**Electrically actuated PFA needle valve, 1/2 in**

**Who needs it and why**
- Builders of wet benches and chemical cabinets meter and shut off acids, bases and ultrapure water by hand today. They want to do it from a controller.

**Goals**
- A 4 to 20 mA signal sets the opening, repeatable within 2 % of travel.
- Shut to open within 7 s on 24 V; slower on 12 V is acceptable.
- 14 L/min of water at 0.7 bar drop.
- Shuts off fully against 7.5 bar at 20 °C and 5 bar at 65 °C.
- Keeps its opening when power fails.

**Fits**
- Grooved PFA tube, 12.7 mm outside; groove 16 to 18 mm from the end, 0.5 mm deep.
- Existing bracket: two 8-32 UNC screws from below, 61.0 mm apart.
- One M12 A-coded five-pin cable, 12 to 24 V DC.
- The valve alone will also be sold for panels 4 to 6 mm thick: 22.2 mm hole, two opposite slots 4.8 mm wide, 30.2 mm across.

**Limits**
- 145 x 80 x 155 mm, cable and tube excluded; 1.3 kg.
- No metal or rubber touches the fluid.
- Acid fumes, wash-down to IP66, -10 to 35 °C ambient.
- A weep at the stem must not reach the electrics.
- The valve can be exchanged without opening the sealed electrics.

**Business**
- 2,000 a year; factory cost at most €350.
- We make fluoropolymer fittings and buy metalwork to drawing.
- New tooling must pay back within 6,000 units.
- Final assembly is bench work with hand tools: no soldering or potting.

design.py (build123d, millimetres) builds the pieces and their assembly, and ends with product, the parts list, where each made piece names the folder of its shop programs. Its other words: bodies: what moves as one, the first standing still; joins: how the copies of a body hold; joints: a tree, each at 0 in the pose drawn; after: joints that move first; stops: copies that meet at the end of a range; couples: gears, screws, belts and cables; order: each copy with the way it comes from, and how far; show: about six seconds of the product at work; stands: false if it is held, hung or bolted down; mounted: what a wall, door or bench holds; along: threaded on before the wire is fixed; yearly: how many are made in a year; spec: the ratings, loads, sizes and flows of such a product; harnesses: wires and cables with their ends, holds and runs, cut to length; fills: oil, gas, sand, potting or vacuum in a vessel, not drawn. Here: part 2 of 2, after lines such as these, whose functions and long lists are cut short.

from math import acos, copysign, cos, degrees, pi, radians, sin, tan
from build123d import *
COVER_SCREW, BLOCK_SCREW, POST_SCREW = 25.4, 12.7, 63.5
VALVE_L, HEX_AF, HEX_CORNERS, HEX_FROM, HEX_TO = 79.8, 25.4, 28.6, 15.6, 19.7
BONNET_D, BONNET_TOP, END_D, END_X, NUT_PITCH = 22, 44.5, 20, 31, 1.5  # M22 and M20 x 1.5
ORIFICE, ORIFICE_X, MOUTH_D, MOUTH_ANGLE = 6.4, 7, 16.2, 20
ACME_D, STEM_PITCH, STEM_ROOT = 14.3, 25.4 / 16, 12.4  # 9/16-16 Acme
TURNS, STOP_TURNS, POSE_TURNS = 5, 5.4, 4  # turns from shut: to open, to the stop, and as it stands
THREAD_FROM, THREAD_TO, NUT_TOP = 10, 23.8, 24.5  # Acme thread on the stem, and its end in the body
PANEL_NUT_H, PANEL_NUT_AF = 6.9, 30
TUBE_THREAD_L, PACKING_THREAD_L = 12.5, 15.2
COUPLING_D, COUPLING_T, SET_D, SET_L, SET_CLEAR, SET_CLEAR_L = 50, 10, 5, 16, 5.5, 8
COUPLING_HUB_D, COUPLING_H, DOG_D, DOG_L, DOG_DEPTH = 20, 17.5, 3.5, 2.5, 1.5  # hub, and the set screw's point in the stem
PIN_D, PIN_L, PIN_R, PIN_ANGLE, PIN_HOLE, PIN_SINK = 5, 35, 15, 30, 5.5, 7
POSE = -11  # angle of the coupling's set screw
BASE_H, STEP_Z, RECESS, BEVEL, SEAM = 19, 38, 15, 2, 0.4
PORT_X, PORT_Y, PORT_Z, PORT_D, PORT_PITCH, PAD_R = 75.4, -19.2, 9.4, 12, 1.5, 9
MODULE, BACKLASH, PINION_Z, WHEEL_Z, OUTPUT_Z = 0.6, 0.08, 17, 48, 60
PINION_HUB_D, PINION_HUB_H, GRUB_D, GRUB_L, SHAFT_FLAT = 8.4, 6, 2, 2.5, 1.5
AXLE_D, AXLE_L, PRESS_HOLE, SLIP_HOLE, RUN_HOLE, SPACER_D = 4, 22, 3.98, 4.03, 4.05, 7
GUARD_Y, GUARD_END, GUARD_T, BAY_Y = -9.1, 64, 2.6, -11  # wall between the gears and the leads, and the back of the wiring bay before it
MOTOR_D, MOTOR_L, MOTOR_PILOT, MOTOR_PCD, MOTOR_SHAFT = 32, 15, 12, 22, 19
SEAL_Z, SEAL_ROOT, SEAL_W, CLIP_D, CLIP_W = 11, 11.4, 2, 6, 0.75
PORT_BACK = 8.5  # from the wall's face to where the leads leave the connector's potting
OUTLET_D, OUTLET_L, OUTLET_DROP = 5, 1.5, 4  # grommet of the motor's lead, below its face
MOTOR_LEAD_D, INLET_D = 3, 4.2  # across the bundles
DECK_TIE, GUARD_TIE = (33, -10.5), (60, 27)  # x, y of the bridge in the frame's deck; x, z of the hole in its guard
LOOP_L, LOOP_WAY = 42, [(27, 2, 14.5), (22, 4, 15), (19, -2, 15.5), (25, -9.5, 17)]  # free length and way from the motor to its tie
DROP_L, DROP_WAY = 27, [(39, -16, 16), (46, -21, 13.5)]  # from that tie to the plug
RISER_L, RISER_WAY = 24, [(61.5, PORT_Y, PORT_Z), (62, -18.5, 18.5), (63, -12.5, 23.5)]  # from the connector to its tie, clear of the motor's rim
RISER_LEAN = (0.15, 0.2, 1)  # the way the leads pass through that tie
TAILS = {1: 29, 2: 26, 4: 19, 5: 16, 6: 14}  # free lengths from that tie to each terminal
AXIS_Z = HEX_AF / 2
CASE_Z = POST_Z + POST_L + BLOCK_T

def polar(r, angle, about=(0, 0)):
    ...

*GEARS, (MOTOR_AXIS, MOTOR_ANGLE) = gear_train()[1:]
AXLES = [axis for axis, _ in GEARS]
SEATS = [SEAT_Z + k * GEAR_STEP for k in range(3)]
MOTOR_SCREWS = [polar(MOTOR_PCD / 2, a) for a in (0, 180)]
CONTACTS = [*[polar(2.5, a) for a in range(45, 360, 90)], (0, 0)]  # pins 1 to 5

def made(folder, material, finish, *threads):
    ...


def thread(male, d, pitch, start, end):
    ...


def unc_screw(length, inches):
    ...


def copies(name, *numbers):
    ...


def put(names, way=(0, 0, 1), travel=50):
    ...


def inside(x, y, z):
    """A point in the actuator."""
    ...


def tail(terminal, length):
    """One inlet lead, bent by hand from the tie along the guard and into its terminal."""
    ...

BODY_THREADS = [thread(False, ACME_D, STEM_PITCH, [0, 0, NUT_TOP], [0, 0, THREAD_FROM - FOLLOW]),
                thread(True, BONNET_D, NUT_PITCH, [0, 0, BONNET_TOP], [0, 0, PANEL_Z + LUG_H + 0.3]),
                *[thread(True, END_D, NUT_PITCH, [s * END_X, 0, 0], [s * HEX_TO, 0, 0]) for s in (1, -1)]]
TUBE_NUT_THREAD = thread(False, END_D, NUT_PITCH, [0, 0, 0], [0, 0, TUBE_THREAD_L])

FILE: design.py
PACKING_NUT_THREAD = thread(False, BONNET_D, NUT_PITCH, [0, 0, 0], [0, 0, PACKING_THREAD_L])
PANEL_NUT_THREAD = thread(False, BONNET_D, NUT_PITCH, [0, 0, 0], [0, 0, PANEL_NUT_H])
RED, BLUE, NATURAL = "#c8102e paint", "#0b4fc0 plastic", "#ccd3de plastic"
MOTOR = "flat brushless motor 24 V 15 W with Hall sensors, 32 x 15, 4500 rpm, 23 N mm rated, 85 at stall, with eight leads and PicoBlade plug"
CONNECTOR = "M12 A-coded 5-pin panel connector 60 V 4 A, IP67, with five potted AWG22 leads"
UP, DOWN, RIGHT, LEFT, FRONT = (0, 0, 1), (0, 0, -1), (1, 0, 0), (-1, 0, 0), (0, -1, 0)
STAGE, LAST_STAGE = WHEEL_Z / PINION_Z, OUTPUT_Z / PINION_Z
RATIO = STAGE ** 3 * LAST_STAGE
SHUT, OPEN, STOP = (360 * (turns - POSE_TURNS) for turns in (0, TURNS, STOP_TURNS))
# By the plug's pins: net, wire, amps
MOTOR_WIRES = [("U", "AWG26 yellow", 0.55), ("V", "AWG26 green", 0.55), ("W", "AWG26 blue", 0.55), ("GND", "AWG28 black", 0.02), ("+5V", "AWG28 red", 0.02),
               ("HALL3", "AWG28 white", 0.001), ("HALL2", "AWG28 orange", 0.001), ("HALL1", "AWG28 brown", 0.001)]
# By the M12 pins, in the colours of IEC 60947-5-2: net, terminal, colour, amps
INLET_WIRES = [("GND", 2, "brown", 0.02), ("VIN", 6, "white", 0.75), ("SIGNAL", 1, "blue", 0.02), ("GND", 5, "black", 0.75), ("SPARE", 4, "grey", 0)]

product = {
    "name": "Electrically actuated PFA needle valve",
    "yearly": 2000,
    "pieces": {
        "Valve body": made("valve_body", "PFA", NATURAL, *BODY_THREADS),
        "Stem": made("stem", "PFA", NATURAL, thread(True, ACME_D, STEM_PITCH, [0, 0, THREAD_FROM], [0, 0, THREAD_TO])),
        "Stem stop": made("stem_stop", "PFA", NATURAL),
        "Lower packing": made("lower_packing", "PFA", NATURAL),
        "Upper packing": made("upper_packing", "PFA", NATURAL),
        "Packing nut": made("packing_nut", "PFA", BLUE, PACKING_NUT_THREAD),
        "Panel nut": made("panel_nut", "PFA", BLUE, PANEL_NUT_THREAD),
        "Front ferrule": made("front_ferrule", "PFA", NATURAL),
        "Back ferrule": made("back_ferrule", "PFA", NATURAL),
        "Tube nut": made("tube_nut", "PFA", BLUE, TUBE_NUT_THREAD),
        "Valve plate": made("valve_plate", "aluminium 6061-T6", RED),
        "Finger guard": made("finger_guard", "aluminium 6061-T6", RED),
        "Post": made("post", "stainless steel 316", "stainless steel"),
        "Adapter block": made("adapter_block", "aluminium 6061-T6", RED),
        "Coupling": made("coupling", "stainless steel 316", "stainless steel"),
        "Base": made("base", "aluminium A380", RED, thread(False, PORT_D, PORT_PITCH, [PORT_X, PORT_Y, PORT_Z], [PORT_X - 6, PORT_Y, PORT_Z])),
        "Cover": made("cover", "aluminium A380", RED),
        "Label": made("label", "polyester film", "white plastic"),
        "Lower bush": made("lower_bush", "phosphor bronze", "bronze"),
        "Upper bush": made("upper_bush", "phosphor bronze", "bronze"),
        "Drive wheel": made("drive_wheel", "stainless steel 316", "stainless steel"),
        "Output gear": made("output_gear", "alloy steel 42CrMo4", "steel"),
        "Compound gear": made("compound_gear", "sintered steel", "steel"),
        "Motor pinion": made("motor_pinion", "alloy steel 42CrMo4", "steel"),
        "Spacer": made("spacer", "brass C360", "brass"),
        "Gear frame": made("gear_frame", "aluminium A380", "aluminium"),
        "Top plate": made("top_plate", "aluminium 6061-T6", "aluminium"),
        "Control board": made("board", "FR4", "green plastic"),
        "Motor": {"bought": MOTOR, "material": "steel", "finish": "steel", "grams": 52,
                  "threads": [thread(False, 3, 0.5, [*p, 0], [*p, -6]) for p in MOTOR_SCREWS]},
        "Motor shaft": {"bought": MOTOR, "material": "steel", "finish": "steel", "grams": 3},
        "Connector": {"bought": CONNECTOR, "material": "brass", "finish": "nickel", "grams": 8,
                      "threads": [thread(True, PORT_D, PORT_PITCH, [0, 0, 0], [0, 0, -8]), thread(True, 12, 1, [0, 0, 11], [0, 0, 4])]},  # into the base; for the cable's nut
        "Connector insert": {"bought": CONNECTOR, "material": "PA6", "finish": "#e3cf3a plastic", "grams": 2},
        "Connector seal": {"bought": "ORING 12x1.2", "material": "rubber NBR", "finish": "black rubber"},
        "Output seal": {"bought": "ORING 11x1.5", "material": "rubber NBR", "finish": "black rubber"},  # greased, and squeezed 13% for little drag
        "Cover seal": {"bought": "O-ring AS568-043 NBR", "material": "rubber NBR", "finish": "black rubber"},  # 88.6 x 1.78, stretched 4% in its groove
        "Drive pin": {"bought": f"dowel pin {PIN_D} m6 x {PIN_L} to drawing, stainless 316, cold-drawn and surface-hardened at low temperature",
                      "material": "stainless steel 316", "finish": "stainless steel"},
        "Axle": {"bought": f"hardened dowel pin ISO 8734 {AXLE_D} m6 x {AXLE_L}", "material": "hardened steel", "finish": "steel"},
        "Clip": {"bought": f"DIN6799 {CLIP_D}"},
        "Set screw": {"bought": f"dog point set screw ISO 4028 M{SET_D}x{SET_L} A4 with locking patch", "material": "stainless steel 316", "finish": "stainless steel",
                      "threads": [thread(True, SET_D, 0.8, [0, 0, 0], [0, 0, DOG_L - SET_L])]},
        "Pinion screw": {"bought": f"ISO4026 M{GRUB_D}x{GRUB_L} with locking patch"},
        "Motor screw": {"bought": "ISO4762 M3x8 with locking patch"},
        "Board screw": {"bought": "ISO4762 M3x6 with locking patch"},
        "Frame screw": {"bought": "ISO10642 M3x30 with locking patch"},
        "Pillar screw": {"bought": "ISO10642 M3x10 with locking patch"},
        "Foot screw": {"bought": "ISO4762 M3x10 with locking patch"},
        "Lock washer": {"bought": "high-collar lock washer No. 8, stainless 316", "material": "stainless steel 316", "finish": "stainless steel"},
        "Cover screw": unc_screw(COVER_SCREW, "1"),
        "Block screw": unc_screw(BLOCK_SCREW, "1/2"),
        "Post screw": unc_screw(POST_SCREW, "2-1/2"),
        "Guard screw": {"bought": "socket cap screw ISO 4762 M3x6 A4 with locking patch", "material": "stainless steel 316", "finish": "stainless steel",
                        "threads": [thread(True, 3, 0.5, [0, 0, 0], [0, 0, -6])]},
    },
    "bodies": {
        "frame": ["Base-1"],
        "rotor": ["Motor shaft-1", "Motor pinion-1", "Pinion screw-1"],
        "first gear": ["Compound gear-3"],
        "second gear": ["Compound gear-2"],
        "third gear": ["Compound gear-1"],
        "output": ["Drive wheel-1", "Output gear-1", "Clip-1", "Output seal-1", *copies("Drive pin", 1, 2)],
        "stem": ["Stem-1", "Coupling-1", "Set screw-1"],
    },
    "joins": [["Lower bush-1", "Base-1", "press"], ["Upper bush-1", "Top plate-1", "press"],
              *[[axle, "Gear frame-1", "press"] for axle in copies("Axle", 1, 2, 3)],
              *[[pin, "Drive wheel-1", "press"] for pin in copies("Drive pin", 1, 2)],
              ["Clip-1", "Drive wheel-1", "snap"], ["Label-1", "Base-1", "glue"],
              ["Connector insert-1", "Connector-1", "press"]],  # the connector comes keyed and potted in its shell
    "joints": [
        {"name": "motor", "type": "hinge", "on": "frame", "moves": "rotor", "at": [*MOTOR_AXIS, CASE_Z + BASE_H], "axis": UP, "range": [SHUT * RATIO, STOP * RATIO]},
        *[{"name": name, "type": "hinge", "on": "frame", "moves": name, "at": [*axis, CASE_Z + z], "axis": UP}
          for name, axis, z in zip(("third gear", "second gear", "first gear"), AXLES, SEATS)],
        {"name": "output", "type": "hinge", "on": "frame", "moves": "output", "at": [0, 0, CASE_Z + BASE_H], "axis": UP},
        {"name": "stem", "type": "screw", "on": "frame", "moves": "stem", "at": [0, 0, AXIS_Z + NUT_TOP], "axis": UP, "pitch": STEM_PITCH, "range": [SHUT, STOP]},
    ],
    # The controller counts TURNS up from the seat. An overrun ends on the drive wheel, before the collar can load ring and packing;
    # the ring keeps the stem from screwing out when the valve is off the actuator
    "stops": [{"joint": "stem", "at": SHUT, "between": ["Stem-1", "Valve body-1"]}, {"joint": "stem", "at": STOP, "between": ["Stem-1", "Drive wheel-1"]}],
    "couples": [
        {"follows": "first gear", "drive": "motor", "ratio": -1 / STAGE, "between": ["Compound gear-3", "Motor pinion-1"]},
        {"follows": "second gear", "drive": "first gear", "ratio": -1 / STAGE, "between": ["Compound gear-2", "Compound gear-3"]},
        {"follows": "third gear", "drive": "second gear", "ratio": -1 / STAGE, "between": ["Compound gear-1", "Compound gear-2"]},
        {"follows": "output", "drive": "third gear", "ratio": -1 / LAST_STAGE, "between": ["Output gear-1", "Compound gear-1"]},
        # both drive pins carry the torque
        {"follows": "stem", "drive": "output", "ratio": 1, "between": ["Coupling-1", "Drive pin-1"]},
    ],
    "order": [
        put("Base-1"), put("Lower bush-1", DOWN),
        {"group": "output", "steps": [put("Drive wheel-1"), put(copies("Drive pin", 1, 2), DOWN), put("Output seal-1")]},
        put("@output", DOWN),
        {"group": "connector", "steps": [put(["Connector-1", "Connector insert-1"]), put("Connector seal-1", LEFT)]},
        put("@connector", RIGHT),
        {"group": "gearbox", "steps": [
            put("Gear frame-1"), put(copies("Axle", 1, 2, 3)),
            {"group": "motor", "steps": [put(["Motor-1", "Motor shaft-1"]), put("Motor pinion-1"), put("Pinion screw-1", (*polar(1, MOTOR_ANGLE), 0))]},
            put("@motor", DOWN), put(copies("Motor screw", 1, 2)), put("Control board-1", FRONT), put(copies("Board screw", 1, 2), FRONT)]},
        put("@gearbox"), put("Foot screw-1"),
        put("Output gear-1"), put("Clip-1", LEFT),
        put("Compound gear-1"), put("Spacer-1"), put("Spacer-2"), put("Compound gear-2"), put("Spacer-3"), put("Compound gear-3"),
        {"group": "top", "steps": [put("Top plate-1"), put("Upper bush-1", DOWN)]},
        put("@top"), put([*copies("Frame screw", 1, 2), "Pillar screw-1"]),
        put("Adapter block-1", DOWN), put(copies("Lock washer", 5, 6, 7), DOWN), put(copies("Block screw", 1, 2, 3), DOWN),
        {"group": "valve", "steps": [
            put("Valve body-1"), put("Stem-1"), put("Stem stop-1"), put("Lower packing-1"), put("Upper packing-1"),
            *[put(f"{name}-{n}", way) for n, way in ((1, RIGHT), (2, LEFT)) for name in ("Front ferrule", "Back ferrule", "Tube nut")],
            put("Valve plate-1", UP, 70), put("Panel nut-1", UP, 70), put("Packing nut-1"), put("Coupling-1"), put("Set screw-1", (*polar(1, POSE), 0)),
            put(copies("Post", 1, 2, 3), UP, 60)]},
        put("@valve", DOWN), put(copies("Lock washer", 8, 9, 10), DOWN), put(copies("Post screw", 1, 2, 3), DOWN, 100),
        put("Finger guard-1", (*polar(1, -45), 0)), put(copies("Guard screw", 1, 2), FRONT),
        put("Finger guard-2", (*polar(1, 135), 0)), put(copies("Guard screw", 3, 4), (0, 1, 0)),
        put("Cover seal-1"), put("Cover-1"), put(copies("Lock washer", 1, 2, 3, 4)), put(copies("Cover screw", 1, 2, 3, 4)), put("Label-1", FRONT),
    ],
    "show": [{"move": {"motor": SHUT * RATIO}, "seconds": 2.5, "steady": True}, {"move": {"motor": OPEN * RATIO}, "seconds": 3, "steady": True},
             {"move": {"motor": 0}, "seconds": 0.6, "steady": True}],
    "fills": [{"in": "Base-1", "of": "PTFE grease", "litres": 0.002}],  # on teeth, axles, bushes and output seal
    # No wire crosses a joint, and the case needs no earth at 24 V
    "harnesses": [
        # Plugged while the board is held off the frame; once the board is screwed on, the spare length is tied up under the deck, where nothing turns
        {"name": "Motor lead", "after": "Motor screw-1",
         "ends": {"motor": {"on": "Motor-1", "by": "lead", "at": inside(*polar(MOTOR_D / 2 + OUTLET_L, 180, MOTOR_AXIS), BASE_H - OUTLET_DROP), "out": LEFT},
                  "plug": {"board": "Control board-1", "ref": "J2"}},
         "holds": {"deck tie": {"tie": "Gear frame-1", "at": inside(*DECK_TIE, BASE_H - MOTOR_LEAD_D / 2), "along": RIGHT, "after": "Board screw-1"}},
         "runs": [["motor", LOOP_L, *[inside(*p) for p in LOOP_WAY], "deck tie", DROP_L, *[inside(*p) for p in DROP_WAY], "plug"]],
         "wires": [[net, f"motor.{pin}", f"plug.{pin}", wire, amps] for pin, (net, wire, amps) in enumerate(MOTOR_WIRES, 1)]},
        # The leads stand upright while the gearbox is lowered; they are stripped 5, clamped untinned and tied before the gears go in
        {"name": "Inlet leads", "after": "Foot screw-1",
         "ends": {"M12": {"on": "Connector insert-1", "by": "lead", "at": inside(PORT_X - PORT_BACK, PORT_Y, PORT_Z), "out": LEFT,
                          "pins": {str(pin): inside(PORT_X - PORT_BACK, PORT_Y + v, PORT_Z - u) for pin, (u, v) in enumerate(CONTACTS, 1)}},
                  **{f"terminal {n}": {"board": "Control board-1", "ref": "J1", "by": "screw"} for n in TAILS}},
         "holds": {"guard tie": {"tie": "Gear frame-1", "at": inside(GUARD_END - 0.5, GUARD_Y - (GUARD_T + INLET_D) / 2, GUARD_TIE[1]), "along": RISER_LEAN}},
         "runs": [{"via": ["M12", RISER_L, *[inside(*p) for p in RISER_WAY], "guard tie"], "dressed": True}, *[tail(n, length) for n, length in TAILS.items()]],
         "wires": [[net, f"M12.{pin}", f"terminal {n}.{n}", f"AWG22 {colour}", amps] for pin, (net, n, colour, amps) in enumerate(INLET_WIRES, 1)]},
    ],
    "stands": False,
    "mounted": ["Base-1"],  # on the user's bracket, by the two free 8-32 holes under the connector end
    "spec": {
        "size": [128.8, 71.4, 138], "grams": 1220, "volts": 24, "watts": 15, "ip": 66,
        # range_c is the fluid's, and the case takes -20 to 40; 8.6 bar holds to 21 C and falls to 2.2 at 148 C
        "bar": 8.6, "range_c": [-17, 148], "meets": ["ultrapure water", "HF", "HCl", "H2SO4", "NH4OH"],
        "wetted": ["Valve body-1", "Stem-1", "Stem stop-1", "Lower packing-1", *copies("Front ferrule", 1, 2)],
        "mates": [["Tube nut-1", "tube fitting 1/2 in", [VALVE_L / 2, 0, AXIS_Z], RIGHT], ["Tube nut-2", "tube fitting 1/2 in", [-VALVE_L / 2, 0, AXIS_Z], LEFT],
                  ["Base-1", "8-32 UNC"], ["Connector-1", "M12x1"]],
        "flows": [{"of": "water", "bar": 8.6, "in": [-HEX_TO, 0, AXIS_Z], "out": [HEX_TO, 0, AXIS_Z],
                   "open": {"motor": OPEN * RATIO}, "shut": {"motor": SHUT * RATIO}, "bore": ORIFICE}],
        # Torques in N mm. The board's comparator holds every move and stall to 0.55 A, at which the motor gives 27 for the moment of seating
        "work": [{"drive": "motor", "by": "motor", "out": "stem", "travel": STOP - SHUT, "newtons": 1800, "rated": 27}],
        "loads": [{"in": "Valve body-1", "bar": 8.6}, {"joint": "output", "newton_metres": 1.8}],
    },
}
